## Background
We are a cleaning contractor. We place machines in shops, hotels and restaurants and service them from vans. We need an autonomous floor scrubber-dryer: a battery robot that maps a site, then washes and dries its hard floors without a driver. Site staff fill, drain and rinse it, and they carry no tools.

## Goals
- Scrub a path at least 400 mm wide and dry it in the same pass.
- Travel at up to 1.2 m/s and run for 4 hours on a charge.
- Carry up to 30 kg of water, with room for at least 24 L of clean water.
- Turn round on the spot in a 900 mm aisle.
- Cross 8 mm door sills and climb 8 % ramps with full tanks.
- Stop for people and before stairs, to IEC 63327.
- Let site staff change brushes and wiping edges without tools.
- Let one person push a stopped machine out of the way.

## Constraints
- At most 800 mm long, 750 mm wide and 1,200 mm high with everything shut.
- At most 125 kg dry, for the van's tail lift.
- 25.6 V nominal supply, to suit our chargers, and 1,000 W installed.
- Indoor use in rooms up to 35 °C, on wet floors and with detergent splashes.
- 300 machines a year.
- Factory cost of at most 8,000 dollars each, with tooling spread over three years.

## Design

**What a 900 mm aisle does to the layout**

The aisle settles the axle first. With the drive wheels under one end of a body over 700 mm long, the far end sweeps a radius of at least 600 mm, so a turn needs 1,200 mm. I put the two drive wheels near the middle, with one caster ahead and one behind. The farthest point is then the drain hose round the rear, about 390 mm from the axle's middle: a circle of 780 mm.

A single scrubbing disc is the simplest deck. At the required 400 mm it is also 400 mm long. Two 230 mm discs, staggered by 45 mm, take 275 mm and scrub 458 mm. The single disc would stretch the machine from 726 to about 850 mm, over the limit. The price of the pair is an overlap of only 2 mm between their tracks.

The discs must also reach back between the wheels. Wholly ahead of them, they would add 100 mm and break the length limit again. So no gearmotor fits inboard of a wheel: the raised deck passes less than 15 mm from each tyre, and even a body 750 mm wide would leave under 85 mm. Each wheel gets a direct-drive motor in its hub.

The small footprint pushes volume upward. The 27 L clean tank stands at the front, the battery over the axle, and the 24 L dirty tank lies across the top. Clean water runs to the brushes by gravity and dirty water drains by gravity. The top of the console is at about 1,080 mm.

**Keeping two driven tyres on the floor**

Loaded mass is 105 + 30 = 135 kg. An 8 % ramp asks 135 × 9.81 × 0.08 = 106 N, and rolling about 26 N: 132 N, or 6.6 N m a wheel at 100 mm radius. The motors are rated 8 N m and peak at 24 N m. Top speed is 115 rpm. The bearings sit 25 and 65 mm out from the arm and the tyre's middle at 48 mm, so both share the load.

Grip is harder than torque. With the axle at the foot of the ramp, the casters touch 272 mm ahead and 336 mm behind. The line between them passes 0.08 × 272 × 336 / 608 = 12 mm above the floor at the axle, so rigid drive wheels would hang in the air. Each wheel therefore rides on a trailing arm, pivoted 125 mm ahead, that drops 15 mm under a spring. On level floor the arm stands against a solid post inside that spring, so the body doesn't bob. Both casters are sprung too. I estimate 420 N on the two tyres at the ramp's foot; at a wet grip of 0.3 that gives 126 N. The rear caster, with at least 130 N on it, is still on the level there, so the climb asks at most 132 − 130 × 0.08 = 122 N. Once it climbs too, the tyres carry 490 N again, good for 147 N. The margin is thin, so grip has to be tested.

On an 8 mm sill the front caster must lift 490 N by 8 mm, which is 3.9 J. Creeping at 0.2 m/s the machine holds 2.7 J, and the tyres add about 3 J while the caster climbs.

**Washing and drying**

The deck hangs on parallel links 120 mm long, so it stays level as it rises 50 mm. It weighs 15 kg, too little for scrubbing. Two 100 N springs on the links' diagonal add 200 × 60 / 134 = 89 N, or 9 kg. Raised, deck and stretched springs ask about 304 N of a 750 N actuator. Its rod has a slotted eye, so the brushes float 10 mm each way. Link pins are 8 mm stainless in polymer bushes, which need no grease in the wet.

The squeegee has its own links and actuator. At 636 mm it overlaps the scrubbed path by 79 mm or more on each side. The leading blade is slit to let water in and the trailing one wipes. It levels itself by 2° and swings by 7°; the wheels leave no room for more.

**Water, air and heat in one body**

A 280 W blower draws 8.8 kPa on the dirty tank. That puts 8,800 × 0.184 × 0.240 = 390 N on the hatch opening, which seals the gasket but also pulls the tank's floor and roof together. Three welded pillars and the filler well hold them apart. A float shuts the air off when the tank is full.

The blower's motor would heat the closed body round the battery. A shroud gathers its cooling air, and a 50 mm hose takes it out through the chassis. At an estimated 6 L/s this carries 100 W away with a rise of about 14 K. Fresh air enters round the rim of the base plate, and vents high in the rear slot let the body breathe when the blower is off.

A 100 Ah lithium iron phosphate pack stores 2,560 Wh in 22 kg. Lead-acid at 35 Wh/kg would weigh 73 kg and take the machine to 156 kg.

Cables cross the bulkhead and base plate in grommets and hang in loops to the moving gear. The main board stands under a roofed cover, with drip loops in the cables that rise from it. Each hub has one plug on its arm.

**Seeing people and stairs**

A safety lidar, a contact strip and two drop sensors guard forward travel. The drop beams meet the floor nearly 780 mm ahead of the front caster. At a grip of 0.3 the tyres brake with 490 × 0.3 = 147 N, so a stop from 1.2 m/s takes 1.2² / (2 × 1.09) = 0.66 m. That leaves a tenth of a second for sensor, relay and brakes, too little before stairs. The beams must land 1 m ahead, which leaves 0.34 / 1.2 = 0.28 s; shiny wet floors have to be tried. Backward, the relay allows 0.15 m/s and 60 N.

**Three hundred a year**

An injection tool for a side cover might cost 60,000 dollars. Over 900 machines that is 67 dollars a cover before any plastic, and the cost aim rules it out. Covers, fascia, skirts and lid are vacuum formed from ABS sheet on cheap tools. Forming scatters, so each M6 cover screw sits in an 11 mm hole under a wide washer and floats 2.5 mm. The tanks are rotationally moulded HDPE with 8 mm walls, and their pipes are welded in. Only the two console mouldings and the shroud, small and full of detail, are injection moulded.

The frame is laser-cut and bent S235, welded and powder coated. Pins and axles are turned stainless. Pods and light diffusers, which follow the body's curves, are printed or sintered without tools.

**Building and servicing it**

The welded chassis comes first, then wheel arms, hub drives and casters. Links and actuators follow, then deck and squeegee gear, then electronics. The battery slides in from the right. The clean tank goes on, then the dirty tank with its blower, then console, fascia, covers, skirts and lid; brushes and squeegee go on last. To change a battery, both side covers come off, the strap is unscrewed and the working-air hose is pulled aside.

**Check against the brief**

- Path: 458 mm, met. Drying: to be tested. The dirty tank shuts at 24 L, so a full 27 L fill may need draining before it is used up.
- Speed: 1.2 m/s, met. Run time: 4 h only at 550 W, with brushes and blower turned down; full work gives about 3 h, which misses the target. Is 4 h turned down enough for you? Full work needs about 100 × 4 / 3 = 133 Ah, 7 kg more. There is no room for a larger case between the bulkheads and under the blower, so a denser pack would have to be found.
- Water: 30 kg carried and 27 L clean, met.
- Turning: 780 mm, met. In tight turns the squeegee's 7° may leave a wet edge. The water must be shut off in good time before such turns.
- Sill and ramp: torque is met with brushes and squeegee raised; wet grip is barely enough at the ramp's foot, and is to be tested.
- IEC 63327: missed until the drop beams land further out and the rear is guarded, then to be tested. Nothing sees a foot straight behind; the 60 N limit only softens that contact. A contact strip at toe height, behind the rear caster's swing and below the beams of the rear floor switches, must stop the wheels at a touch.
- Tool-free changes: met for the brushes and the trailing blade, missed for the leading blade, which has four screws. Screws turned by hand must take their place.
- Pushing: met while the battery holds charge, the key is at push, the stop button is out and the release switch is held. The brakes have no mechanical release, so with a dead battery it is missed. A small second battery must feed the release: at 28 W, 10 Wh hold both brakes open for 20 minutes.
- Size: 726 × 638 × 1,080 mm, met. Mass: an estimated 105 kg, met if weighing confirms it.
- Supply: 25.6 V and 1,000 W, met.
- 35 °C rooms, wet floors and splashes: to be tested. The actuators' bridges may overheat if run without pause; a lift lasts 3.3 s.
- 300 a year: met by processes with little tooling.
- Cost: not costed. Formed skins, moulded tanks and laser-cut steel serve it.

The model that follows has none of these changes yet. I won't release it until they are in and the run time is settled with you.

design.py (build123d, millimetres) builds the pieces and their assembly, and ends with product, the parts list, where each made piece names the folder of its shop programs. Its other words: bodies: what moves as one, the first standing still; joins: how the copies of a body hold; joints: a tree, each at 0 in the pose drawn; stops: copies that meet at the end of a range; loops: pins that close a linkage; rolls: how it runs on the floor; springs: their two ends; cables: drawn only; order: each copy with the way it comes from, and how far; show: about six seconds of the product at work; along: threaded on before the wire is fixed; yearly: how many are made in a year; spec: the ratings, loads, sizes and flows of such a product; drives: what moves each axis; tools: tool points with their payload. Part 1 of 5:

FILE: design.py
"""Upright autonomous floor scrubber-dryer. +x is forward, +y left; the origin lies on the floor under the middle of the axle."""

import math
from bisect import bisect
from functools import cache
from itertools import accumulate

from build123d import *


SIDES = (-1, 1)  # right, left
X, Y, Z = Vector(1, 0, 0), Vector(0, 1, 0), Vector(0, 0, 1)

# Skins. A row: height, front, rear, half width, x of the widest place, fullness in front, fullness behind, narrowing to the rear.
BODY = ((230, 327, -339, 295, 0, 2.35, 2.6, 0), (400, 327, -339, 295, 0, 2.35, 2.6, 0), (505, 319, -339, 295, 0, 2.35, 2.6, 0),
        (600, 297, -339, 289, 20, 2.4, 2.7, 0.04), (705, 268, -339, 274, 45, 2.45, 3.1, 0.2), (775, 300, -339, 256, 70, 2.4, 3.6, 0.38),
        (835, 336, -339, 252, 80, 2.3, 4, 0.48), (885, 314, -339, 248, 70, 2.3, 4, 0.48), (1000, 265, -339, 240, 50, 2.3, 4, 0.46))
SKIRT = ((50, 331, -338, 299, 0, 2.4, 2.4, 0), (115, 335, -347, 302, 0, 2.4, 2.5, 0), (175, 336, -353, 305, 0, 2.4, 2.65, 0),
         (262, 336, -353, 305, 0, 2.4, 2.65, 0), (340, 334, -343, 303, 0, 2.38, 2.62, 0))
LID = ((-60, 543, -260, 245, 280, 2.3, 4, 0.49), (15, 482, -260, 229, 250, 2.35, 4, 0.48), (70, 426, -260, 212, 220, 2.45, 4, 0.47), (140, 346, -260, 184, 180, 2.5, 4, 0.43))
PANEL = 3  # formed ABS
LAP = 0.2  # air under a cover that laps another piece

# Tanks
TANK_WALL, TANK_EDGE, TANK_COVE, BOSS_COVE, TANK_CORNER = 8, 9, 2, 1.5, 20
THROUGH = -TANK_WALL - 4
BASE_Z, BASE_T = 258, 4
BASE_TOP = BASE_Z + BASE_T
NECK_Z = 707  # the recovery tank stands on the solution tank here
RIM_Z, RIM_SLOPE = 920, 8.5  # the top of the recovery tank over the axle; it falls to the front
COLLAR_X = -258
RIM = Plane((0, 0, RIM_Z), Vector(1, 0, 0).rotate(Axis.Y, RIM_SLOPE), Vector(0, 0, 1).rotate(Axis.Y, RIM_SLOPE))
rim_z = lambda x: RIM_Z - x * math.tan(math.radians(RIM_SLOPE))
SOLUTION_SIDE = ((159, BASE_TOP), (400, BASE_TOP), (400, NECK_Z), (125, NECK_Z), (125, 478), (159, 444))  # 27 L
RECOVERY_SIDE = ((COLLAR_X, 852), (-172, 818), (-172, NECK_Z), (400, NECK_Z), (400, rim_z(400)), (COLLAR_X, rim_z(COLLAR_X)))  # 24 L when the float shuts
FINGER_AT, FINGER_R = (172, 262, 940), 72  # the hollows for lifting the lid
LEDGE_ENDS, LEDGE_R = ((-270, 172, 968), (-40, 262, 945)), 45  # the ledge under each ear of the lid: axis of its hollow, radius
CUFF_BAY_AT, CUFF_BAY_DEEP, CUFF_BAY_SLOPE, CUFF_BAY_COVE = (-175, 866), 9, 40, 5  # the bay behind the drain cuff: x and z of its middle
CUFF_BAY_EDGE = ((-48, -20, 10), (0, -20, 10), (48, 0, 10), (48, 22, 10), (-48, 22, 10))
HATCH_X, HATCH, HATCH_KNOB = 32, (184, 240, 20), 60  # in the rim: length, width, corner
HATCH_PLATE, *HATCH_EDGES = [(HATCH[0] + 2 * lap, HATCH[1] + 2 * lap, HATCH[2] + lap) for lap in (21, 20, 8, -4, -14)]
HATCH_SEAL, HATCH_RIM = HATCH_EDGES[:2], HATCH_EDGES[2:]
HATCH_T, HATCH_RIM_T = 5, 10
PIPE_D, PIPE_WALL, GROMMET_D = 32, 2, 42  # takes 32 mm hose
AIR_AT, INLET_AT, DRAIN_AT, FILL_AT = (25, 0), (-125, 68), (-125, -175), (197, 0)
PORTS = (AIR_AT, INLET_AT, DRAIN_AT)
PIPES = {"Air pipe": (704, 883), "Inlet pipe": (672, 864), "Drain pipe": (668, 715), "Fill pipe": (697, 912), "Fill well": (NECK_Z, 901)}  # HDPE, each welded in: from, to
FILL_D, WELL_D, FILL_WALL = 75, 90, 4  # the clean tank's neck rises through a dry well in the recovery tank to a cap under the lid
DRAIN_FLANGE, DRAIN_BEAD, HOSE_STOP = (48, 4), 33.5, 8
PILLAR_AT, PILLAR_D, WELD_LAND = ((30, -166), (30, 166), (-118, 0)), 25, 4  # with pillars and well round the hatch, floor and roof give 3 at the blower's 8.8 kPa
PILLAR_HEAD, PILLAR_SINK = (38, 6), (43, 5)  # diameter and height over its 90 degree cone; the countersink in the roof, and its depth
ELBOW_D, ELBOW_R, ELBOW_SOCKET, ELBOW_REACH = 40, 22, 16, 54  # the inlet elbow
BASKET, BASKET_T, BASKET_LIP, BASKET_MOUTH = (HATCH[0] - 3, 72, 70), 1, 7, 40  # hangs in the hatch, in front of the inlet elbow
FLOAT_REACH, FLOAT_Z, FLOAT_D, FLOAT_RISE, CAGE_D, FILTER_T = 63, 824, 50, 30, 58, 5
FLOAT_AT = (AIR_AT[0], AIR_AT[1] - FLOAT_REACH, FLOAT_Z)
TAP_AT, VALVE_AT, VALVE_EAR, VALVE_HOLES, PROBE_D, G_HALF = (232, 105), (175, 195), 2.5, 48, 16, 20.955  # the tap has a G1/2 thread
TAP_TURN, VALVE_TURN, FEED_LOOP = 52, 12, (255, 191)  # bearings of their barbs, and the middle of the loop of hose between them
PROBES = ((232, -75, BASE_TOP), (20, -215, NECK_Z))
INSERT_D, INSERT_L = 10, 14  # self-tapping M6 inserts, with an M10 x 1.5 thread outside
PILOT_D, PILOT_L, CORE_R = 9, 15, 3  # each cuts 0.5 a side into a blind pilot hole, moulded on a round-ended core pin: the wall closes behind it
SOLUTION_FEET, RECOVERY_FEET = ((195, -195), (195, 140), (275, -95)), ((-115, -100), (-115, 165))
WIDE_HOLE, WIDE_WASHER = 11, (18, 1.6)  # each M6 screw of tanks and covers floats 2.5 under its washer, for shrinkage, forming and welding
BLOWER_PCD, BLOWER_GAP, BLOWER_SEAL, GASKET_T = 156, 4, (100, 60), 6
HORN_AT, HORN_L = (45, 0, -40), 85  # the blower's outlet
CAN_D, CAN_Z, CAN_WALL = 88, (-135, -62), 2  # the blower's motor, under its impeller casing
BLOWER_FEET = [(AIR_AT[0] + p.position.X, p.position.Y) for p in PolarLocations(BLOWER_PCD / 2, 3).locations]

# Side covers and fascia
COVER_EDGE = ((-320, 266), (263, 266), (263, 480, 300), (222, 655, 200), (130, 742, 200), (-4, 786, 400), (-181, 827, 8), (-298, 592, 150), (-314, 519, 150))
COVER_FIELD = ((-222, 180), (190, 180), (195, 500, 250), (135, 625, 150), (85, 690, 100), (-112, 742, 36), (-222, 550, 150))  # it stands out of a margin, in which the screws sit
FIELD_Y, FIELD_HIGH, FIELD_SLOPE = 255, 1, 30
COVER_SCREWS = ((-92, 780), (166, 629), (221, 339), (-262, 490), (-262, 337))  # x, z: recovery tank, solution tank twice, rear post twice
DISH_Y, DISH_Z, DISH_R, DISH_YAW, DISH_TILT, DISH_SLOPE = 285, 400, 1200, 3, 5, 52  # the hollow in each flank
DISH_EDGE = ((-300, 345), (96, 345, 30), (96, 535, 80), (10, 668, 80), (-300, 745))
LENS_EDGE = ((-109, 688, 5), (-102, 640, 8), (36, 519, 30), (67, 371, 5), (79, 373, 5), (79, 531, 20), (3, 641, 20))  # tips rounded for the cutter
LENS_T, LENS_LAP = 2, 4
FASCIA_X, FASCIA_Z = -186, 266
SLOT_Z, SLOT_HALF = (745, 782), 170  # the rear lidar looks through here
KEY_Z, KEY_X, PANEL_HOLE = 692, -331, 22  # 22 mm panel devices
RELEASE_AT, RELEASE_D, RELEASE_DEEP = (131, 695), 54, 4  # the brake release switch: y and z, its plate, and the flat that it stands on
KEY_DISH = ((-30, 672), (30, 672), (72, 790), (-72, 790))
LIGHT_Z, LIGHT = 632, (298, 20)
LIGHT_BOARD, LIGHT_HOLES, LIGHT_PLUG, LIGHT_BOARD_X, LIGHT_BOARD_Y = (120, 28), ((-54, 9), (54, 9)), (45, 4), -298, 61
BROW_AT, BROW_TURN, BROW, BROW_TILT = (205, 850), 66, (230, 24, 5), 8  # front lights: x and z, bearing, length, height and depth
BROW_PEGS, PEG_D, PEG_HOLE, PEG_DEEP, PEG_GRIP, PRESS, PLAY = (-100, 55), 10, 15, 20, 12, 0.05, 0.3  # the pegs' sockets are blind
BROW_LEAD, DUCT_AT, DUCT_D = -70, (100, 118), 12  # a welded duct takes each front light's leads dry through the tank, and out under its floor
POD_Y, POD_Z, POD = 175, 432, (54, 85, 30)  # the pods of the drop sensors: width, height, depth
POD_SCREW_Z, POD_SEAT = 484, 5
DROP_EYE, DROP_SENSOR = (30, 8, -3), (18, 30)  # the sensor's window in its pod: out, forward and up; its diameter and length
DROP_DIP, DROP_SPLAY = 30, 7  # each beam meets its wheel's track 780 ahead of the front caster; a stop from 1.2 m/s on a wet floor takes 670
CONDUIT_D, CONDUIT_Z, CONDUIT_X = 16, 463, 128

# Console and lid
PIVOT_X, PIVOT_Z, PIVOT_D, EAR_R, EAR_GAP, EAR_Y = -210, 987, 10, 30, 0.7, 188
EAR_PAD, EAR_STEP = 46, 1.5  # each ear steps in, this far ahead of the pivot
DESK_SLOPE, DESK_OFF = 26, 34  # the screen's face, and how far it lies from the lid's pivot
desk_z = lambda x: PIVOT_Z + DESK_OFF / math.cos(math.radians(DESK_SLOPE)) + (x - PIVOT_X) * math.tan(math.radians(DESK_SLOPE))
DESK_FRONT, DESK_HALF, CHEEK_HALF, CHEEK_REAR, NICHE_HALF, SHELL = -88, 125, 150, -345, 105, 4
CHEEK_FRONT = COLLAR_X - 0.2  # the console is two mouldings that part here
NICHE_X = CHEEK_FRONT - SHELL
DRAFT_ANGLE, SHELL_EDGE, LINER_T = 1, 7, 1.5
DRAFT = math.tan(math.radians(DRAFT_ANGLE))
DESK_CABLE = (-114, 978)  # y and z
SCREEN, SCREEN_X, BEZEL = (156, 88), -162, math.tan(math.radians(30))  # 7 inch
DESK_FIELD = (206, 128, 1.2)  # the sunk field round the screen: width, height, depth
DESK = Plane((SCREEN_X, 0, desk_z(SCREEN_X)), (0, -1, 0), Vector(0, 0, 1).rotate(Axis.Y, -DESK_SLOPE))
HOOD_R, HOOD_Z, HOOD_DROP = 85, (864, 918), 16
LIDAR, LIDAR_HOLES, LIDAR_Z = (66, 62, 112), 44, 862  # depth, width, height; top of the rear one
CONSOLE_SCREWS, CONSOLE_BOSS = ((84, 883), (95, 920)), (22, 2)  # y and z of two rows; the upper bosses tie the hood to the cheeks
STOP_AT = (-282, 890)
LID_FRAME = Plane((PIVOT_X, 0, PIVOT_Z), RIM.x_dir, RIM.z_dir)
LID_RIM = 0.1 - RIM.to_local_coords(Vector(PIVOT_X, 0, PIVOT_Z)).Z
LID_T, LID_NOTCH, LID_CREASE, BEAD_R, BEAD_HIGH, BEAD_END, LID_BUSH_D = 4, 126, 10, 16, 3, 100, 20
CROWN = Plane((115, 0, 107), (0, 1, 0), Vector(1, 0, 0).rotate(Axis.Y, 3.5))  # in the lid's frame, along its ridge
CROWN_EDGE = ((-330, -260), (330, -260), (330, -100), (122, 0, 40), (-122, 0, 40), (-330, -100))
STOP_EDGE = Vector(CHEEK_FRONT - PIVOT_X, desk_z(CHEEK_FRONT) - PIVOT_Z)
LID_OPEN = math.degrees(math.atan2(STOP_EDGE.Y, STOP_EDGE.X) + math.acos(EAR_R / STOP_EDGE.length)) - 90 - DESK_SLOPE  # past centre, where the lid leans on the cheeks
STAY_SEAT = Plane(RIM.location * Pos(112, 160))  # the lanyard's foot
STAY_PAD, STAY_EYE_T = (60, 16), 1.5  # diameter and height
STAY_PAD_SEAT = Plane(CROWN.from_local_coords((80, -LID_T - STAY_PAD[1], 200)), z_dir=-CROWN.y_dir)  # in the lid's frame

# Drain hose
HOSE_D, HOSE_BORE, HOSE_ENTRY = 38, 31.2, (-196, 572)  # y and z where it leaves the body
HOSE_LOOP = ((-146, -181, 602), (-205, -192, 575), (-265, -196, 572), (-318, -184, 568), (-349, -120, 561), (-363, 0, 555), (-349, 120, 556), (-318, 190, 571),
             (-275, 231, 620), (-242, 236, 690))  # from the tank, out on the right, round the rear and up the left side
CUFF_ENDS, CUFF_D, CLIP_UP, CLIP_ASIDE, CLIP_T = ((-208, 745), (-172, 896)), 46, 110, 35, 6  # x and z of its two ends

# Skirts
ARCH_HALF, ARCH_R, ARCH_Y, ARCH_BOW, ARCH_Z = 108, 107, 305, 850, (160, 270)
SKIRT_TOP = ((320, 270), (290, 270, 60), (245, 282, 100), (160, 305, 100))
REAR_SKIRT_LOW = ((0, 94), (92, 94, 40), (205, 180, 60), (272, 180, 20), (288, 152, 10), (320, 152))
FRONT_SKIRT_LOW = ((0, 100), (150, 100, 100), (250, 86, 100), (320, 86))
SKIRT_SCREW_Z, REAR_SCREW_Y, FRONT_SCREW_Y, ARCH_SCREW_X, SKIRT_HOLE = 242, 51, 30, 61, 5.5  # wide holes for M4 take up the scatter of forming
SCALLOP_X, SCALLOP_Z, SCALLOP_R, SCALLOP_Y = 138, (242, 198), 26, {-1: 288, 1: 284}
SCAN_Z, SCAN = 148, (510, 30)  # the front lidar looks through here
BUMPER_Z, BUMPER, BUMPER_LEAD_Y = 117, (540, 22, 9), 261  # the contact strip under that slot: width, height, depth
BAR_Z, BAR_W, BAR_T, BAR_GAP = 118, 22, 5, 1  # the steel bar behind that strip, and the skirt's play before it
FLOOR_SWITCH_AT, FLOOR_SWITCH_DIP = (-277, 165, 216), 45  # two rear floor switches see the floor 120 behind the rear caster; a stop from 0.15 m/s takes 25
CAMERA_Z, CAMERA = 218, (90, 25, 25)
SONAR_Z, SONAR_D, SONAR_PITCH, SONAR_X = 240, 16, 32, (-260, 240)
SOCKET, SOCKET_X, SOCKET_Z, SOCKET_SCREWS = (102, 22), -346, 294, ((-305, -38), (-305, 38))

# Chassis, all of it
BASE_EDGE = ((318, 85), (270, 185), (205, 245), (110, 268), (-160, 268), (-250, 236), (-284, 204), (-328, 105))
TAB_W = 20
WHEEL_ARM_Y, WHEEL_ARM_T, WHEEL_PIVOT = 222, 8, (125, 137)  # each drive wheel trails on an arm: its outer face, its plate, x and z of its pivot
WHEEL_DROOP, DROOP_PIN = 7, (60, 120)  # the wheel drops 15 into the foot of a 10 % ramp; radius and bearing of the pin that stops it
WHEEL_SPRING, WHEEL_SPRING_L = (30, 3, 12, 128), 64  # diameter, wire, coils, free length: with its own weight each tyre keeps 245 N at the top and 200 N at the bottom
SPRING_TONGUE = 12  # on a level floor the arm's tongue stands against the post inside the spring
HANGER_Y, HANGER_T, HANGER_EAR, ARM_SLEEVE_L = (187, 246), 5, 16, 56  # the inner faces of the two plates that carry an arm; the right brush motor's flange and the deck's rim rise inside them
ARM_THROAT_Z, ARM_LOBE_Z, ARM_WINDOW = 132, 209, (56, 22, 10, (54, 162))  # at full droop the arm's underside stays over the raised and tilted deck
CHEEK_T, FORK_HALF = 4, 33  # keel, carriers and saddle: plate, and half the room between two plates
BULKHEAD_T, POST_T, REAR_WALL_X, FRONT_WALL_X, REAR_WALL_HALF, FRONT_WALL_HALF = 4, 3, -97, 102, 206, 100
WALL_PORTS, BASE_PORTS, PORT_D = ((-45, 560), (45, 560)), ((-160, -135), (-160, 140), (124, 205), (124, -205)), 50
SUCTION_PORT = (-200, 0, 70)  # x, y, diameter
BATTERY, BATTERY_X, STRAP_T, STRAP_W, STRAP_SCREW_Y, POLE_X, POLE_Y = (190, 345, 245), 5, 2, 40, 192, 55, -140
PAD, PAD_T = (STRAP_W - 4, BATTERY[1] - 30, 4), 3
BOARD, BOARD_AT, BOARD_HOLES, STANDOFF_L = (150, 110), (-118, 400), (140, 100), 10
BOARD_COVER, BOARD_COVER_T, BOARD_COVER_SCREW = (124, 160, 46), 1.5, 75
BOARD_VENT, ROOF_SEAL, ROOF_GAP = 9, (12, 142, 2), 2  # the gap under each eave of its roof; the foam strip behind the roof, and what that is squeezed to
PLUGS = {"supply": (66, 37), "blower": (66, 12), "left brush": (66, -12), "right brush": (66, -36), "sonars": (-66, 4), "tank probe": (-66, 28), "key": (-62, -36), "safety": (-8, -48), "lights": (-28, -48),
         "valve": (-46, -48), "sensors": (-66, -22), "computer": (40, 48), "deck lift": (10, 48), "squeegee lift": (-28, 48)}  # on the main board: up, and to the left
UNITS = {"Wheel driver": (-1, 140, 385, (100, 150, 35)), "Computer": (1, 150, 610, (100, 130, 45)), "Contactor": (1, -115, 640, (45, 55, 45)),
         "Fuse holder": (1, -135, 555, (90, 26, 28)), "Safety relay": (1, -172, 635, (45, 80, 70))}  # face of the rear bulkhead, y, z, size
UNIT_EAR = 6
SENSOR_X, SENSOR_Z, SENSOR_T, SENSOR_HALF, SENSOR_SCREW_Y = 290, 203, 2.5, 48, 66

# Cooling air: the body is open below round the base plate's rim, behind the skirts, and above by the vents. The blower's motor draws from it, and blows by shroud and hose out under the chassis
VENT, VENT_PITCH, VENT_COUNT, VENT_Y, VENT_Z = (22, 5), 8, 11, 51, 768  # two rows of slots at the back of the rear scan slot, under the hood and over a sill
SHROUD_D, SHROUD_H, SHROUD_WALL, SHROUD_COVE = 120, 54, 2.5, 1.2  # round the motor's outlet windows
COLLAR_D, COLLAR_H, COLLAR_TAPER = CAN_D + PLAY + 2 * SHROUD_WALL, 12, 0.25  # the collar grips, so it has the least draft that leaves the mould
COLLAR_SLITS, SLIT_W, SLIT_L = 8, 2, 10.5
COOLING_D, COOLING_BEAD, COOLING_HOSE_D, COOLING_SPIGOT_L = 50, 52, 56, 28  # both spigots take 50 mm air hose
COOLING_BOW = (22, 460)  # the hose bows out round the battery's edge: how far, and at what height
COOLING_PORT = (55, sum(HANGER_Y) / 2)  # between the left wheel's hangers, which lead the warm air down past the rim

# Wheels; z runs outward from the arm
WHEEL_D, RIM_D, WHEEL_Z = 200, 156, (16, 80)
AXLE_Z = WHEEL_D / 2
CAP_D, CAP_T = 149, 3
AXLE_PCD, HUB_PCD, BRAKE_PCD, ARMATURE_PCD, ROTOR_D, STATOR_BORE = 37, 148, 42, 67, 140, 94
BRAKE_D, CLIP_GROOVE = 84, (46, 47.3)  # groove for a circlip to DIN 471
BRAKE_POCKET, POCKET_Z, BRAKE_BORE, LEAF_T, ARMATURE_T, BRAKE_GAP = (48, 90), 70, 50, 0.5, 4, 0.3  # the armature crosses the gap on its leaf spring
LEAF_Z, ARMATURE_Z = POCKET_Z - LEAF_T, POCKET_Z - LEAF_T - ARMATURE_T
PHASE_R, WINDING_END = 40.5, (49, 26.3)  # the hole by which the phase leads leave the stator carrier; radius and z of the winding's end
HUB_PLUG, HUB_PLUG_AT = (15, 60), (75, -30)  # it passes the axle's hole in the arm: diameter and length; height over the axle and z
MOTOR_Z, INNER_BEARING_Z, OUTER_BEARING_Z, LEAD_Z, LEAD_R = (28, 52), 19, 59, 42, 25
BORE_GROOVE, BEARING_LIP, BEARING_FLOAT = (49.5, 1.85), 32.5, 1  # the 6005 locates the wheel, between a lip and a circlip to DIN 472; the 6203 slides on the axle against a wave spring
BRAKE_Z, SHIM_T = 46, 0.5  # the shim under the brake's magnet is chosen to give the gap
REAR_CASTER = dict(x=-306, wheel=75, width=36, trail=30, crown=91, height=190, race=58)  # M12 stem
FRONT_CASTER = dict(x=292, wheel=63, width=22, trail=20, crown=88, height=97, race=50)  # M12 stem
CASTER_TRAVEL = 15  # both are sprung, so that the drive wheels keep their grip over a 10 sill
CASTER_PLATE, LEG_T, LEG_BEND, LEG_BACK, LEG_HALF = 5, 8, 10, 32, 22
RAIL_Y, RAIL_Z = 46, 208  # the gussets of the front leg run back as rails, outside the deck's links

# Lifts
LINK_L, LINK_T, LINK_R, LINK_STEP, PIN_D, PIN_HOLE, BUSH_D = 120, 3, 13, 60, 8, 8.2, 10
PIN_Z, CARRIER_Z, CARRIER_HALF = 128, 96, 22  # the lower pin of both carriers; their undersides
LIFT, FLOAT_ROOM = 50, 10  # at work an actuator goes on by FLOAT_ROOM, and its pin floats that far each way in the slotted eye
DECK_X, DECK_TILT, TILT_Z = 130, 3, 78
PRESS_SPRING, PRESS_SPRING_Y = (18, 2.8, 30), 19  # diameter, wire, coils: 126 inside the hooks when free, and stretched by 19; two of 100 N add 9 kg to the deck's 15
PRESS_HOOK = 19.5  # long open hooks, from the coils to the inside of the crown: a spool passes between the coils and the hook's tip
SPOOL_D, SPOOL_L, SPOOL_GROOVE = 14, 18, (11, 3.2)  # the springs' hooks lie in the grooves of spools that turn on the pins
SQUEEGEE_X, SQUEEGEE_DROP, SQUEEGEE_SWING = -135, 40, 7  # the wheels leave no room for more swing
DECK_PIVOT = (DECK_X - LINK_L, PIN_Z)
SQUEEGEE_PIVOT = (SQUEEGEE_X + math.sqrt(LINK_L ** 2 - SQUEEGEE_DROP ** 2), PIN_Z + SQUEEGEE_DROP)
STOP_TAB_Z = 114
DECK_BACK, DECK_ROOM = LINK_L - math.sqrt(LINK_L ** 2 - LIFT ** 2), 4  # the raised deck has swung back, and keeps this room to the bumper bar
ACTUATOR_Z, LUG_L, LUG_HALF = 428, 28, 8.5
ACTUATOR_X = (FRONT_WALL_X + POST_T + LUG_L, REAR_WALL_X - LUG_L)

# Brush deck
BRUSH_D, BRUSHES = 230, ((160, -124), (115, 104))  # 9 inch discs, staggered so that their tracks overlap
DECK_R, DECK_Z, DECK_T, GUARD_Z, GUARD_T, GUARD_ARC = 121, 49, 6, 24, 1.5, 300
DECK_TOP = DECK_Z + DECK_T
WATER_TURNS, WATER_HOSE_BORE, WATER_HOSE_D = (0, -50), 8, 11  # bearings of the two inlets, far enough from the valve for an S of 8 x 11 hose
BRUSH_TOP, MOTOR_PCD, DRIVE_PCD, MAGNET_PCD, WATER_R, SHAFT_D, KEY_W, MAGNET_D = 36, 96, 70, 66, 74, 14, 5, 15

# Squeegee: each blade is an arc about a centre on the x axis
REAR_ARC, FRONT_ARC = (622, 826), (1980, 2136)  # centre, radius of the face that the blade lies on
SQUEEGEE_HALF, BLADE_HALF, BAND_HALF, BAND_SPLIT = 310, 318, 285, -215
BLADE_T, BAND_T, WALL_T, TOP_T, ARM_T = 3, 1.5, 5, 6, 3  # the two walls meet at their ends, and shut the chamber
SQUEEGEE_Z, REAR_BLADE_Z, BAND_Z, BAND_SCREW_Z = (22, 49), 64, (28, 55), 42
SQUEEGEE_TOP = SQUEEGEE_Z[1] + TOP_T
PITCH_GAP, PITCH_SCREWS = 3, ((-190, 65), (-162, 65))  # the knobs draw the squeegee up against set screws in its bracket: 1.6 degrees of pitch a turn, 3 each way
BRACKET_Z = SQUEEGEE_TOP + PITCH_GAP
SQUEEGEE_ROLL, LEVEL_Z, LEVEL_X, LEVEL_BLOCK = 2, 46, (-143, -103), 20  # it levels itself on a pin along x, under the swing pin: degrees each way, height, the block's ends and side
REAR_STUDS, FRONT_SCREWS, SLITS = (-274, -100, 100, 274), (-225, -75, 75, 225), range(-250, 251, 100)  # y
STUD_D, STUD_HEAD, KEYHOLE_D, KEYHOLE_L, REAR_BAND_Z = 6, 9, 12, 9, (22, 55)  # the studs stand at half the rear blade's height, so that all four of its edges can be used
SPIGOT_X, SPIGOT_TOP, KNOBS, ARM_KNOBS = -180, 95, (-178, 80), (-166, 178)
ROLLER_D, ROLLER_X, ROLLER_W, ARM_HALF, ARM_PIN_X, ARM_PIN_HOLE = 40, -116, 14, 9, -155.5, 3.97
ROLLER_Z = ROLLER_D / 2 + 3  # as set, the rollers land when the blades have bent by 3
HEIGHT_STUD, HEIGHT_NUT_T, ARM_Z = (8, 75), 4, SQUEEGEE_TOP + 6  # each roller's arm lies on a nut on an upright stud, under a star nut: 2 down, and 6 up as the blades wear
SWING_D, SLEEVE_Z, SPRING_X, SPRING_Z = 12, (66, 104), (-103, -52), 94
WING_Z, WING_X, WING_Y = CARRIER_Z - CHEEK_T, (12, 28), 88  # the carrier's wings: underside, edges ahead of the swing pin, reach
STOP_Y, STOP_X = 80, (-10, 50)  # the tabs in whose notches the wings end the swing: outer face, and edges
CENTRING_SPRING = (11, 1.6, 14, 13)  # diameter, wire, coils, stretch: 64 N


# ---------------------------------------------------------------- sketches and skins

def outline(points, radius=0, inset=0):
    """A face through corners (u, v) or (u, v, radius), counter-clockwise, drawn in by inset."""
    corners, edges = [Vector(p[:2]) for p in points], []
    ends = []
    for k, p in enumerate(points):
        a, b = (corners[k] - corners[k - 1]).normalized(), (corners[(k + 1) % len(points)] - corners[k]).normalized()
        left_a, left_b, bend = Z.cross(a), Z.cross(b), math.atan2(a.cross(b).Z, a.dot(b))
        corner = corners[k] + (left_a + left_b) * (inset / (1 + left_a.dot(left_b)))
        r = p[2] if len(p) > 2 else radius
        r = max(r - math.copysign(1, bend) * inset, 0) if r and abs(bend) > 1e-6 else 0
        back = r * math.tan(abs(bend) / 2)
        ends.append((corner - a * back, corner + b * back))
        if r:
            edges.append(Edge.make_tangent_arc(ends[-1][0], a, ends[-1][1]))
    edges += [Edge.make_line(p[1], q[0]) for p, q in zip(ends, ends[1:] + ends[:1]) if (p[1] - q[0]).length > 1e-6]
    face = Face(Wire(edges))
    return face if face.normal_at().Z > 0 else -face


def oblong(length, width, radius=0, at=(0, 0)):
    return outline([(at[0] + u * length / 2, at[1] + v * width / 2) for u, v in ((-1, -1), (1, -1), (1, 1), (-1, 1))], radius)


def both_sides(half):
    """The outline whose +u half is given, counter-clockwise."""
    return [*(p for p in half if p[0]), *((-p[0], *p[1:]) for p in reversed(half) if p[0])]


def prism(plane, face, low, high):
    return Solid.extrude(plane.offset(low) * face, plane.z_dir * (high - low))


def rod(plane, d, low, high, at=(0, 0)):
    return Solid.make_cylinder(d / 2, high - low, Plane(plane.from_local_coords((*at, low)), plane.x_dir, plane.z_dir))


def block(x, y, z):
    return Solid.make_box(x[1] - x[0], y[1] - y[0], z[1] - z[0], Plane((x[0], y[0], z[0])))


def section(steps):
    """The half section of a turned piece in the XZ plane, through corners (diameter, z) or (diameter, z, chamfer)."""
    corners, points = [Vector(s[0] / 2, 0, s[1]) for s in steps], []
    for k, s in enumerate(steps):
        near = (corners[k - 1], corners[(k + 1) % len(steps)])
        points += [corners[k] + (n - corners[k]).normalized() * s[2] for n in near] if len(s) > 2 else [corners[k]]
    return Face(Wire.make_polygon(points))


def turned(steps):
    with BuildPart() as piece:
        revolve(section(steps), Axis.Z)
    return piece.part


def fold(plane, width, t, angle, face=None, radius=None):
    """Bends the sheet in hand across the plane's y axis, up for a positive angle, on an inside radius of t unless given, and adds the flange. Gives the flange's plane."""
    radius = radius or t
    hinge = Axis(plane.from_local_coords((0, 0, t + radius if angle > 0 else -radius)), plane.y_dir * -math.copysign(1, angle))
    end = Face(Wire.make_polygon([plane.from_local_coords((0, v * width / 2, w)) for v, w in ((-1, 0), (1, 0), (1, t), (-1, t))]))
    add(Solid.revolve(end, abs(angle), hinge))
    turned = lambda v: v.rotate(Axis((0, 0, 0), hinge.direction), abs(angle))
    after = Plane(hinge.position + turned(plane.origin - hinge.position), turned(plane.x_dir), turned(plane.z_dir))
    if face:
        extrude(after * face, t, after.z_dir)
    return after


def tongue(length, width, radius=0):
    """A flange that starts at its bend."""
    return outline([(0, -width / 2), (length, -width / 2, radius), (length, width / 2, radius), (0, width / 2)])


def ahead(plane, length):
    return Plane(plane.origin + plane.x_dir * length, plane.x_dir, plane.z_dir)


def row_at(rows, z):
    """The row at any height, on curves that pass through the given rows and never overshoot them."""
    k = min(max(bisect([r[0] for r in rows], z) - 1, 0), len(rows) - 2)
    rate = lambda i: [(q - p) / (rows[i + 1][0] - rows[i][0]) for p, q in zip(rows[i], rows[i + 1])]
    slope = lambda i: rate(min(i, len(rows) - 2)) if i in (0, len(rows) - 1) else [2 * p * q / (p + q) if p * q > 0 else 0 for p, q in zip(rate(i - 1), rate(i))]
    h = rows[k + 1][0] - rows[k][0]
    t = (z - rows[k][0]) / h
    return [(1 + 2 * t) * (1 - t) ** 2 * a + t * (1 - t) ** 2 * h * p + t * t * (3 - 2 * t) * b + t * t * (t - 1) * h * q for a, b, p, q in zip(rows[k], rows[k + 1], slope(k), slope(k + 1))]


def skin_point(rows, bearing, z, out=0):
    if out:
        along = skin_point(rows, bearing + 1, z) - skin_point(rows, bearing - 1, z)
        return skin_point(rows, bearing, z) + along.cross(skin_point(rows, bearing, z + 3) - skin_point(rows, bearing, z - 3)).normalized() * out
    _, front, rear, half, widest, n_front, n_rear, narrowing = row_at(rows, z)
    c, s = math.cos(math.radians(bearing)), math.sin(math.radians(bearing))
    n = n_front if c > 0 else n_rear
    r = (abs(c) ** n + abs(s) ** n) ** (-1 / n)
    back = max(-c * r, 0)
    return Vector(widest + c * r * (front - widest if c > 0 else widest - rear), s * r * half * (1 - narrowing * back ** 2 / (back + 0.15)), z)


@cache
def skin(rows, out=0, seam=180):
    """The solid lofted through the rows, grown by out all round. The loft closes at the bearing seam."""
    low, high = rows[0][0], rows[-1][0]
    count, rings = round((high - low) / 25), []
    for k in range(count + 1):
        z = low + (high - low) * k / count
        points = [skin_point(rows, seam + 7.5 * i, z, out) for i in range(48)]
        points = [Vector(p.X, p.Y, z) for p in points] if k in (0, count) else points
        rings.append(Wire([Edge.make_spline(points, periodic=True, parameters=list(range(49)))]))
    return Solid.make_loft(rings)


@cache
def seat(rows, inside, way):
    """The plane that touches a skin where a line from inside leaves it; its z points outward and its x is level."""
    point, normal = max(skin(rows).find_intersection_points(Axis(inside, way)), key=lambda hit: hit[0].dot(Vector(way)))
    normal *= math.copysign(1, normal.dot(Vector(way)))
    return Plane(point, Z.cross(normal), normal)


def flank(rows, x, z, side):
    return seat(rows, (x, 0, z), (0, side, 0))


def facing(point, normal):
    return Plane(point, z_dir=normal)


def mirrored(shape):
    with BuildPart() as piece:
        add(mirror(shape, Plane.XZ, mode=Mode.PRIVATE))
    return piece.part


def ring_of(pcd, count, z, start=0, down=False):
    return [Location((*tuple(p.position)[:2], z), (180 * down, 0, 0)) for p in PolarLocations(pcd / 2, count, start).locations]


def drill(planes, d, low, high):
    add([rod(Plane(p) if isinstance(p, Location) else p, d, low, high) for p in planes], mode=Mode.SUBTRACT)


# ---------------------------------------------------------------- places on the skins

cover_seats = lambda side: [flank(BODY, x, z, side) for x, z in COVER_SCREWS]
end_seats = lambda end: [seat(SKIRT, (0, s * (FRONT_SCREW_Y if end > 0 else REAR_SCREW_Y), SKIRT_SCREW_Z), (end, 0, 0)) for s in SIDES]
scallop_seats = lambda end: [facing((end * SCALLOP_X, s * SCALLOP_Y[end], z), (0, s, 0)) for s in SIDES for z in SCALLOP_Z]
sonar_seats = lambda end: [flank(SKIRT, SONAR_X[end > 0], SONAR_Z, s) for s in SIDES]
sonar_eyes = lambda plane: [ahead(plane, s * SONAR_PITCH / 2) for s in SIDES]
bumper_seats = lambda end: [seat(SKIRT, (0, BUMPER_LEAD_Y, BUMPER_Z - 6), (1, 0, 0))] if end > 0 else []
under = lambda points, z: [facing((*p[:2], z), -Z) for p in points]
pod_seat = lambda side: seat(BODY, (0, side * POD_Y, POD_SCREW_Z), (1, 0, 0))
console_seats = [facing((COLLAR_X, s * y, z), -X) for y, z in CONSOLE_SCREWS for s in SIDES]
RELEASE_SEAT = seat(BODY, (0, *RELEASE_AT), (-1, 0, 0)).offset(-RELEASE_DEEP)
ARCH_AT = [Location((0, 0, 0), (0, 0, 90 + 90 * s)) for s in SIDES]
WHEEL_AT = [Plane((0, s * WHEEL_ARM_Y, AXLE_Z), X * -s, Y * s).location for s in SIDES]


def arch_seat(x, z):
    normal = Vector(x, -math.sqrt(ARCH_BOW ** 2 - x ** 2), 0) / ARCH_BOW
    return Plane(Vector(0, ARCH_BOW - ARCH_Y, z) + normal * ARCH_BOW, Z.cross(normal), normal)


arch_seats = [Plane(place * arch_seat(s * ARCH_SCREW_X, SKIRT_SCREW_Z).location) for place in ARCH_AT for s in SIDES]


def brow_plane(side):
    """Faces the front light on that side; x runs along it, to the front."""
    normal = Vector(math.cos(math.radians(BROW_TURN)), side * math.sin(math.radians(BROW_TURN)), 0)
    along = (normal.cross(Z) * side * math.cos(math.radians(BROW_TILT)) - Z * math.sin(math.radians(BROW_TILT)))
    return Plane(flank(BODY, *BROW_AT, side).origin, along, normal)


def brow_seat(side, u):
    plane = brow_plane(side)
    return seat(BODY, tuple(plane.from_local_coords((u, 0, -100))), tuple(plane.z_dir))


def brow_pegs(side):
    """They point the way that the tank's mould opens."""
    return [facing(brow_seat(side, u).origin, Y * side) for u in BROW_PEGS]


def duct_plane(side):
    """At the upper end of a front light's duct; z runs out of it, and x toward the tank's outside."""
    mouth = brow_seat(side, BROW_LEAD)
    way = (mouth.origin - Vector(DUCT_AT[0], side * DUCT_AT[1], NECK_Z)).normalized()
    return Plane(mouth.origin - way * PLAY, mouth.z_dir - way * mouth.z_dir.dot(way), way)


def cuff_plane():
    low, high = (flank(BODY, x, z, 1).offset(CUFF_D / 2 + 8).origin for x, z in CUFF_ENDS)
    return Plane(low, Y - (high - low) * ((high - low).Y / (high - low).length ** 2), high - low), (high - low).length


def cuff_bay():
    return flank(BODY, *CUFF_BAY_AT, 1).offset(-CUFF_BAY_DEEP)


def clip_seat():
    beside = cuff_bay().to_local_coords(cuff_plane()[0].offset(CLIP_UP).origin)
    return Plane(cuff_bay().location * Pos(beside.X - CLIP_ASIDE, beside.Y))


def recovery_inserts():
    return [*(cover_seats(s)[0] for s in SIDES), *under(RECOVERY_FEET, NECK_Z), *under(BLOWER_FEET, NECK_Z), *console_seats, clip_seat(), STAY_SEAT]


def solution_inserts():
    return [*(p for s in SIDES for p in cover_seats(s)[1:3]), *under(SOLUTION_FEET, BASE_TOP), *map(pod_seat, SIDES)]


def unit_plane(name):
    face, y, z, _ = UNITS[name]
    return Plane((REAR_WALL_X + BULKHEAD_T * (face > 0), y, z), Y * face, X * face)


unit_screws = lambda name: [Plane(unit_plane(name).location * Pos(0, s * (UNITS[name][3][1] / 2 + UNIT_EAR))) for s in SIDES]
BOARD_PLANE = Plane((REAR_WALL_X, *BOARD_AT), Z, -X)
board_posts = [Plane(BOARD_PLANE.location * p) for p in GridLocations(*BOARD_HOLES, 2, 2).locations]
board_cover_screws = [Plane(BOARD_PLANE.location * Pos(0, s * BOARD_COVER_SCREW)) for s in SIDES]
LIGHT_BOARDS = [Plane((LIGHT_BOARD_X, s * LIGHT_BOARD_Y, LIGHT_Z + 5), -Y, -X).offset(-1.6) for s in SIDES]
light_screws = [facing(p.from_local_coords((u, v, 0)), X) for p in LIGHT_BOARDS for u, v in LIGHT_HOLES]


def arc_seat(arc, y, z=BAND_SCREW_Z):
    """On the face that a blade lies on; z points away from the suction chamber."""
    centre, radius = arc
    outward = Vector(-math.sqrt(radius ** 2 - y ** 2), y, 0) / radius
    normal = outward if arc == REAR_ARC else -outward
    return Plane(Vector(centre, 0, z) + outward * radius, Z.cross(normal), normal)


# ---------------------------------------------------------------- tanks

def tank_form(side_view, inset):
    with BuildPart() as form:
        add(skin(BODY, -inset))
        add(prism(Plane.XZ, outline(side_view, TANK_CORNER, inset), -400, 400), mode=Mode.INTERSECT)
        fillet(form.faces().filter_by(GeomType.BSPLINE).sort_by(SortBy.AREA)[-1].edges(), max(TANK_EDGE - inset, TANK_COVE))
    return form.part


def socket(plane, d, depth, inset=0):
    """The room of a core pin that stands in the mould, with the wall that closes round it."""
    with BuildPart() as room:
        revolve(Plane.XZ * outline(((0, -depth - inset), (d / 2 + inset, -depth - inset, CORE_R + inset), (d / 2 + inset, d), (0, d))), Axis.Z)
    return plane.location * room.part


@cache
def solution_form(inset=0):
    with BuildPart() as form:
        add(tank_form(SOLUTION_SIDE, inset))
        add([socket(p, PILOT_D, PILOT_L, inset) for p in solution_inserts()], mode=Mode.SUBTRACT)
    return form.part


@cache
def recovery_form(inset=0):
    slope = math.radians(CUFF_BAY_SLOPE)
    with BuildPart() as bay:
        loft([Plane.XY.offset(h) * outline(CUFF_BAY_EDGE, 0, -h / math.tan(slope) - inset / math.sin(slope)) for h in (-inset, 15)], ruled=True)
        fillet(bay.edges().group_by(Axis.Z)[0], CUFF_BAY_COVE + inset)
    with BuildPart() as form:
        add(tank_form(RECOVERY_SIDE, inset))
        with Locations([(FINGER_AT[0], s * FINGER_AT[1], FINGER_AT[2]) for s in SIDES]):
            Sphere(FINGER_R + inset, rotation=(0, 30, 0), mode=Mode.SUBTRACT)
        for s in SIDES:
            rear, front = (Vector(x, s * y, z) for x, y, z in LEDGE_ENDS)
            add(rod(Plane(rear, Z.cross(front - rear) * s, front - rear), 2 * (LEDGE_R + inset), -20, (front - rear).length + 20), mode=Mode.SUBTRACT)
        add(cuff_bay().location * bay.part, mode=Mode.SUBTRACT)
        add([*(socket(p, PEG_HOLE, PEG_DEEP + CORE_R, inset) for s in SIDES for p in brow_pegs(s)), *(socket(p, PILOT_D, PILOT_L, inset) for p in recovery_inserts())], mode=Mode.SUBTRACT)
        if inset:
            fillet(form.edges(Select.NEW), BOSS_COVE)
    return form.part


CONDUITS = [facing((CONDUIT_X, s * POD_Y, CONDUIT_Z), X) for s in SIDES]
HATCH_EDGE = oblong(*HATCH, (HATCH_X, 0))
PILLARS = [Plane((x, y, NECK_Z + TANK_WALL)) for x, y in PILLAR_AT]

PILLAR_L = [round(rim_z(x)) - PILLAR_SINK[1] - NECK_Z - TANK_WALL for x, _ in PILLAR_AT]  # from the floor to the cone
cone_rise = lambda d: (d - PILLAR_D) / 2
PILLAR_SEATS = [p.offset(length) for p, length in zip(PILLARS, PILLAR_L)]
DUCTS = [duct_plane(s) for s in SIDES]
DUCT_L = round((DUCTS[0].origin.Z - NECK_Z + 2 * WELD_LAND) / DUCTS[0].z_dir.Z)
DUCT_MITRE = round(DUCTS[0].z_dir.get_angle(brow_seat(-1, BROW_LEAD).z_dir))
BASKET_AT = Plane(RIM.location * Pos(HATCH_X, INLET_AT[1], -BASKET[2]))
SPOUT = facing((INLET_AT[0] + ELBOW_REACH, INLET_AT[1], PIPES["Inlet pipe"][1] + ELBOW_R), X)


def make_solution_tank():
    with BuildPart() as piece:
        add(solution_form())
        add(solution_form(TANK_WALL), mode=Mode.SUBTRACT)
        drill([facing((*FILL_AT, NECK_Z), Z)], FILL_D, THROUGH, 1)
        drill(under([TAP_AT], BASE_TOP), 25, THROUGH, 1)
        drill(under(PROBES[:1], BASE_TOP), PROBE_D, THROUGH, 1)
        drill(CONDUITS, CONDUIT_D, -20, 170)
    return piece.part


def make_recovery_tank():
    with BuildPart() as piece:
        add(recovery_form())
        add(recovery_form(TANK_WALL), mode=Mode.SUBTRACT)
        add(prism(RIM, HATCH_EDGE, THROUGH, 1), mode=Mode.SUBTRACT)
        drill(under(PORTS, NECK_Z), PIPE_D, THROUGH, 1)
        drill(under(PROBES[1:], NECK_Z), PROBE_D, THROUGH, 1)
        drill([Plane((*FILL_AT, 0))], WELL_D, *PIPES["Fill well"])
        drill(PILLAR_SEATS, PILLAR_D, THROUGH, 0)
        add([Solid.make_cone(PILLAR_D / 2, PILLAR_SINK[0] / 2, cone_rise(PILLAR_SINK[0]), p) for p in PILLAR_SEATS], mode=Mode.SUBTRACT)
        drill(DUCTS, DUCT_D, -DUCT_L, DUCT_D)
    return piece.part


def make_pipe(length, d=PIPE_D, wall=PIPE_WALL):
    with BuildPart() as piece:
        with BuildSketch():
            Circle(d / 2)
            Circle(d / 2 - wall, mode=Mode.SUBTRACT)
        extrude(amount=length)
    return piece.part


def make_air_pipe():
    return make_pipe(PIPES["Air pipe"][1] - PIPES["Air pipe"][0])


def make_inlet_pipe():
    return make_pipe(PIPES["Inlet pipe"][1] - PIPES["Inlet pipe"][0])


DRAIN_END, DRAIN_TOP = (z - NECK_Z for z in PIPES["Drain pipe"])
DRAIN_PIPE = ((25, DRAIN_END), (PIPE_D - 2, DRAIN_END), (DRAIN_BEAD, DRAIN_END + 4), (DRAIN_BEAD, DRAIN_END + 6), (PIPE_D, DRAIN_END + 6), (PIPE_D, -HOSE_STOP), (DRAIN_BEAD, -HOSE_STOP),
              (DRAIN_BEAD, -DRAIN_FLANGE[1]), (DRAIN_FLANGE[0], -DRAIN_FLANGE[1]), (DRAIN_FLANGE[0], 0), (PIPE_D, 0), (PIPE_D, DRAIN_TOP, 0.5), (25, DRAIN_TOP))


def make_drain_pipe():
    """Its flange is spin welded under the tank, z = 0; the hose's clip sits behind the bead."""
    return turned(DRAIN_PIPE)


def make_fill_pipe():
    return make_pipe(PIPES["Fill pipe"][1] - PIPES["Fill pipe"][0], FILL_D, FILL_WALL)


def make_fill_well():
    return make_pipe(PIPES["Fill well"][1] - PIPES["Fill well"][0], WELL_D, FILL_WALL)


def pillar_steps(length):
    shank, (head, high) = PILLAR_D - 1, PILLAR_HEAD
    top = length + cone_rise(head) + high
    return (0, 0), (shank, 0, 1), (shank, length + cone_rise(shank)), (head, top - high), (head, top), (0, top)


def make_tank_pillar():
    """It goes in through the roof, and its cone is spin welded into the countersink there, over the water. Its foot stands on the unpierced floor, where any excess melts off."""
    return turned(pillar_steps(PILLAR_L[0]))


def make_rear_pillar():
    return turned(pillar_steps(PILLAR_L[2]))


def make_light_duct():
    """Its upper end is mitred, to lie flush with the tank behind the lens."""
    with BuildPart() as piece:
        add(make_pipe(DUCT_L + DUCT_D, DUCT_D).moved(Pos(0, 0, -DUCT_L)))
        split(bisect_by=facing((0, 0, 0), Z.rotate(Axis.Y, DUCT_MITRE)), keep=Keep.BOTTOM)
    return piece.part


CONDUIT_L = round(seat(BODY, (0, POD_Y, CONDUIT_Z), (1, 0, 0)).origin.X) + 8 - CONDUIT_X


def make_conduit():
    return make_pipe(CONDUIT_L, CONDUIT_D)


def make_hatch():
    with BuildPart() as piece:
        extrude(oblong(*HATCH_PLATE), HATCH_T)
        with Locations((HATCH_KNOB, 0, HATCH_T)):
            Hole(3.3)
    return piece.part


def make_hatch_rim():
    """Bonded under the hatch; it drops into the tank's opening and keeps the gasket on its land."""
    with BuildPart() as piece:
        extrude(oblong(*HATCH_RIM[0]), HATCH_RIM_T)
        extrude(oblong(*HATCH_RIM[1]), HATCH_RIM_T, mode=Mode.SUBTRACT)
    return piece.part


def make_hatch_gasket():
    with BuildPart() as piece:
        extrude(oblong(*HATCH_SEAL[0]), GASKET_T)
        extrude(oblong(*HATCH_SEAL[1]), GASKET_T, mode=Mode.SUBTRACT)
    return piece.part


def make_blower_gasket():
    with BuildPart() as piece:
        with BuildSketch():
            Circle(BLOWER_SEAL[0] / 2)
            Circle(BLOWER_SEAL[1] / 2, mode=Mode.SUBTRACT)
        extrude(amount=GASKET_T)
    return piece.part


SHROUD_AT = Plane((*AIR_AT, NECK_Z + CAN_Z[1]), Vector(COOLING_PORT) - Vector(AIR_AT), Z)
SHROUD_SPIGOT = Plane((SHROUD_D / 2 + COOLING_SPIGOT_L, 0, -SHROUD_H / 2), Y, X)  # on its end; the mould parts at this height
SHROUD_OUTLET = Plane(SHROUD_AT.location * SHROUD_SPIGOT.location)


def shroud_rooms():
    """The inside of the cup, down to the lead-in of its collar, and the bore of its spigot."""
    inside, low = lambda z: SHROUD_D - 2 * SHROUD_WALL + (2 * z + SHROUD_H) * DRAFT, SHROUD_WALL - SHROUD_H
    bore, deep = COOLING_D - 2 * PIPE_WALL, COOLING_SPIGOT_L + 10
    with BuildPart() as cup:
        revolve(section(((0, 0), (inside(0), 0), (inside(low), low), (CAN_D + PLAY + 2, low), (CAN_D + PLAY, low - 1), (0, low - 1))), Axis.Z)
        fillet(cup.edges().filter_by(GeomType.CIRCLE).sort_by(SortBy.RADIUS)[-2], SHROUD_COVE)
    return cup.part, SHROUD_SPIGOT.location * turned(((0, 0), (bore, 0), (bore - 2 * deep * DRAFT, -deep), (0, -deep)))


def make_cooling_shroud():
    """Gathers the warm air of the blower's motor. Its rim, z = 0, stops on the impeller casing, and a clip draws its slit collar onto the motor; the hose's cuff sits behind the bead."""
    ends, foot, root = SHROUD_D - SHROUD_H * DRAFT, -SHROUD_H - COLLAR_H, -COOLING_SPIGOT_L - 8
    slit = outline(both_sides(((SLIT_W / 2, foot), (SLIT_W / 2 - SLIT_L * DRAFT, foot + SLIT_L, 0.7))))
    with BuildPart() as piece:
        revolve(section(((CAN_D + PLAY, 0), (ends, 0), (SHROUD_D, -SHROUD_H / 2), (ends, -SHROUD_H), (COLLAR_D, -SHROUD_H), (COLLAR_D - COLLAR_TAPER, foot), (CAN_D + PLAY + COLLAR_TAPER, foot),
                         (CAN_D + PLAY, SHROUD_WALL - SHROUD_H - 1))), Axis.Z)
        fillet(piece.faces().filter_by(Plane.XY).sort_by(Axis.Z)[1].inner_wires()[0].edges(), SHROUD_COVE)
        add(SHROUD_SPIGOT.location * turned(((0, 0), (COOLING_D, 0), (COOLING_BEAD, -4), (COOLING_D, -6), (COOLING_D, root), (0, root))))
        fillet(piece.edges().filter_by(GeomType.BSPLINE), SHROUD_COVE)
        add(shroud_rooms(), mode=Mode.SUBTRACT)
        with PolarLocations(COLLAR_D / 2, COLLAR_SLITS):
            add(prism(Plane.YZ, slit, -2 * SHROUD_WALL, SHROUD_WALL), mode=Mode.SUBTRACT)
    return piece.part


def make_float_elbow():
    """Turns the air from the float's seat down into the air pipe, and pulls off with its grommet for cleaning; z = 0 at the pipe's end."""
    reach = FLOAT_REACH
    with BuildPart() as piece:
        with BuildSketch():
            with Locations((reach / 2, 0)):
                SlotCenterToCenter(reach, GROMMET_D + 6)
        extrude(amount=24)
        fillet(piece.edges().group_by(Axis.Z)[-1], 6)
        add([rod(Plane.XY, GROMMET_D + 6, -TANK_WALL, 0), rod(Plane.XY, 46, -5, 0, (reach, 0))])
        with BuildSketch(Plane.XY.offset(3)):
            with Locations((reach / 2, 0)):
                SlotCenterToCenter(reach, 40)
        extrude(amount=18, mode=Mode.SUBTRACT)
        add([rod(Plane.XY, GROMMET_D, -TANK_WALL, 0), rod(Plane.XY, PIPE_D - 2 * PIPE_WALL, 0, 3), rod(Plane.XY, 40 + PLAY, -5, 0, (reach, 0)), rod(Plane.XY, 34, 0, 3, (reach, 0))], mode=Mode.SUBTRACT)
    return piece.part


def make_debris_basket():
    """The jet enters by the mouth in its rear wall and breaks on its front wall; floor and sides strain it. It hangs by two lips, and lifts straight out."""
    (length, width, depth), t = BASKET, BASKET_T
    with BuildPart() as piece:
        extrude(oblong(length - 4 * t, width - 8 * t), t)
        extrude(oblong(length - 8 * t, width - 4 * t), t)
        sieves = [Plane.XY]
        for s in SIDES:
            end = fold(Plane(X * s * (length / 2 - 2 * t), X * s, Z), width - 8 * t, t, 90, tongue(depth - 3 * t, width - 8 * t))
            fold(ahead(end, depth - 3 * t), width - 8 * t, t, -90, tongue(BASKET_LIP, width - 8 * t, 3))
            side = fold(Plane(Y * s * (width / 2 - 2 * t), Y * s, Z), length - 8 * t, t, 90, tongue(depth - 18, length - 8 * t, 3))
            sieves.append(Plane(ahead(side, depth / 2 - 8).origin, X, side.z_dir))
        with Locations(sieves):
            with GridLocations(8, 1, 19, 1):
                add(prism(Plane.XY, oblong(3, 40, 1.4), 0, t), mode=Mode.SUBTRACT)
        drill([facing(BASKET_AT.to_local_coords(SPOUT.origin), X)], BASKET_MOUTH, 0, 15)
    return piece.part


# ---------------------------------------------------------------- side covers and fascia

DISH_AXIS = Plane((0, DISH_R - DISH_Y, DISH_Z), Z, X.rotate(Axis.Z, DISH_YAW))
DISH_PLANE = Plane((0, 14 - DISH_Y, 520), DISH_AXIS.z_dir, (-Y).rotate(Axis.X, -DISH_TILT).rotate(Axis.Z, DISH_YAW))
HOSE_NOTCH = oblong(110, HOSE_D + 10, 23, (-305, HOSE_ENTRY[1] - 1))


@cache
def cover_form(inset=0):
    """The right side cover as a solid, drawn in by inset."""
    slope = math.radians(DISH_SLOPE)
    edge = [(x, z - DISH_PLANE.origin.Z, *r) for x, z, *r in DISH_EDGE]
    with BuildPart() as dish:
        loft([DISH_PLANE.offset(h) * outline(edge, 0, -h / math.tan(slope) - inset / math.sin(slope)) for h in (-25, 50)])
        add(rod(DISH_AXIS, 2 * (DISH_R - inset), -500, 500), mode=Mode.SUBTRACT)
    with BuildPart() as field:
        lean = math.radians(FIELD_SLOPE)
        loft([Plane.XZ.offset(FIELD_Y + h) * outline(COVER_FIELD, 0, h * math.tan(lean) + inset / math.cos(lean)) for h in (-60, 50)])
        add(skin(BODY, LAP + PANEL + FIELD_HIGH - inset), mode=Mode.INTERSECT)
    with BuildPart() as form:
        add([skin(BODY, LAP + PANEL - inset), field.part])
        add(dish.part, mode=Mode.SUBTRACT)
    return form.part


@cache
def side_cover():
    with BuildPart() as piece:
        add(cover_form())
        add(cover_form(PANEL), mode=Mode.SUBTRACT)
        add(prism(Plane.XZ, outline(COVER_EDGE), 0, 400), mode=Mode.INTERSECT)
        add(prism(Plane.XZ, outline(LENS_EDGE), 0, 400), mode=Mode.SUBTRACT)
        drill(cover_seats(-1), WIDE_HOLE, -3, 6)
    return piece.part


def make_right_cover():
    with BuildPart() as piece:
        add(side_cover())
        add(prism(Plane.XZ, HOSE_NOTCH, 0, 400), mode=Mode.SUBTRACT)
    return piece.part


def make_left_cover():
    return mirrored(side_cover())


def dish_shell(face, inset, t):
    """Sheet that lies behind the hollow of the right cover."""
    with BuildPart() as piece:
        add(rod(DISH_AXIS, 2 * (DISH_R - inset), -500, 500))
        add(rod(DISH_AXIS, 2 * (DISH_R - inset - t), -500, 500), mode=Mode.SUBTRACT)
        add(prism(DISH_PLANE, Pos(0, -DISH_PLANE.origin.Z) * face, -60, 60), mode=Mode.INTERSECT)
    return piece.part


@cache
def make_right_lens():
    return dish_shell(outline(LENS_EDGE, 0, -LENS_LAP), PANEL + 0.1, LENS_T)


def make_left_lens():
    return mirrored(make_right_lens())


def make_side_light():
    """A stick-on LED module; z = 0 against the lens."""
    with BuildPart() as piece:
        extrude(oblong(70, 14, 3), -5)
    return piece.part


def side_light_at(side):
    normal = (-Y).rotate(Axis.X, -11.7).rotate(Axis.Z, DISH_YAW)
    point = DISH_AXIS.origin + normal * (DISH_R - PANEL - LENS_T - 0.13) + DISH_AXIS.z_dir * -50
    flip = lambda v: Vector(v.X, -side * v.Y, v.Z)
    return Plane(flip(point), flip(DISH_AXIS.z_dir), flip(normal))


@cache
def fascia_form(inset=0):
    plane = Plane((KEY_X + inset, 0, 0), Y, X)
    with BuildPart() as form:
        add(skin(BODY, -inset, 0))
        loft([plane.offset(-h) * outline(KEY_DISH, 0, -h - 0.41 * inset) for h in (0, 20)], mode=Mode.SUBTRACT)
        flat = RELEASE_D / 2 + 2 + 0.41 * inset
        add(Solid.make_cone(flat, flat + 20, 20, RELEASE_SEAT.offset(-inset)), mode=Mode.SUBTRACT)
    return form.part


FASCIA_EDGE = both_sides(((0, SOCKET_Z + 12), (SOCKET[0] / 2 + 1, SOCKET_Z + 12, 9), (SOCKET[0] / 2 + 1, FASCIA_Z), (320, FASCIA_Z), (320, 812), (184, 812, 10),
                          (CHEEK_HALF + 1, 846), (CHEEK_HALF + 1, SLOT_Z[1]), (SLOT_HALF, SLOT_Z[1], 9), (SLOT_HALF, SLOT_Z[0], 9), (0, SLOT_Z[0])))
FASCIA_WINDOWS = (oblong(*LIGHT, LIGHT[1] / 2 - 1, (0, LIGHT_Z)), oblong(66, HOSE_D + 12, 24, (HOSE_ENTRY[0], HOSE_ENTRY[1] - 1)))
KEY_SEAT = facing((KEY_X, 0, KEY_Z), -X)


def make_fascia():
    with BuildPart() as piece:
        add(fascia_form())
        add(fascia_form(PANEL), mode=Mode.SUBTRACT)
        add(prism(Plane.YZ, outline(FASCIA_EDGE), -400, FASCIA_X), mode=Mode.INTERSECT)
        add([prism(Plane.YZ, window, -400, 0) for window in FASCIA_WINDOWS], mode=Mode.SUBTRACT)
        drill([KEY_SEAT, RELEASE_SEAT], PANEL_HOLE, -6, 3)
        drill([p for s in SIDES for p in cover_seats(s)[3:]], WIDE_HOLE, -6, 3)
    return piece.part


def skin_patch(rows, low, high, within, seam=180):
    with BuildPart() as patch:
        add(skin(rows, high, seam))
        add(within, mode=Mode.INTERSECT)
        add(skin(rows, low, seam), mode=Mode.SUBTRACT)
    return patch.part


def make_rear_diffuser():
    behind = -PANEL - 0.15
    with BuildPart() as piece:
        add(skin_patch(BODY, behind - 2, behind, prism(Plane.YZ, oblong(LIGHT[0] + 12, LIGHT[1] + 22, 8, (0, LIGHT_Z + 3)), -400, -200), 0))
        add(skin_patch(BODY, behind - 1, 0.5, prism(Plane.YZ, oblong(LIGHT[0] - 1, LIGHT[1] - 1, LIGHT[1] / 2 - 1, (0, LIGHT_Z)), -400, -200), 0))
        for plane in light_screws:
            add(rod(plane, 7, -60, -1.6) & skin(BODY, behind - 1, 0))
        drill(light_screws, 2.3, -11, 0)
    return piece.part


@cache
def make_right_brow_lens():
    """Two pegs hold it in rubber sleeves in the tank. It covers the mouth of the duct, which is filled with silicone round the leads."""
    plane, (length, height, depth) = brow_plane(-1), BROW
    with BuildPart() as piece:
        add(skin_patch(BODY, 0.15, depth, prism(plane, oblong(length, height, 9), -90, 30)))
        for peg in brow_pegs(-1):
            add(rod(peg, PEG_D, 1 - PEG_DEEP, 10) & skin(BODY, 1.5))
        add(skin_patch(BODY, 1, depth - 1.5, prism(plane, oblong(180, 7, 3), -90, 30)), mode=Mode.SUBTRACT)
        add(skin_patch(BODY, -1, 1.5, prism(plane, oblong(90, 6.6, 3), -90, 30)), mode=Mode.SUBTRACT)
        drill([brow_seat(-1, BROW_LEAD)], 6.6, -1, 2)
    return piece.part


def make_left_brow_lens():
    return mirrored(make_right_brow_lens())


@cache
def make_right_brow_strip():
    """Flexible LED strip, as it lies in its lens."""
    return skin_patch(BODY, 1.5, BROW[2] - 1.55, prism(brow_plane(-1), oblong(170, 7.2), -90, 30))


def make_left_brow_strip():
    return mirrored(make_right_brow_strip())


def pod_plane(side):
    plane = seat(BODY, (0, side * POD_Y, POD_Z), (1, 0, 0))
    return Plane(plane.origin, (plane.z_dir.X, plane.z_dir.Y, 0), Z)


def drop_plane(side):
    """On a drop sensor's window; z runs along its beam."""
    out, forward, up = DROP_EYE
    return facing(pod_plane(side).from_local_coords((out, -side * forward, up)), X.rotate(Axis.Y, DROP_DIP).rotate(Axis.Z, side * DROP_SPLAY))
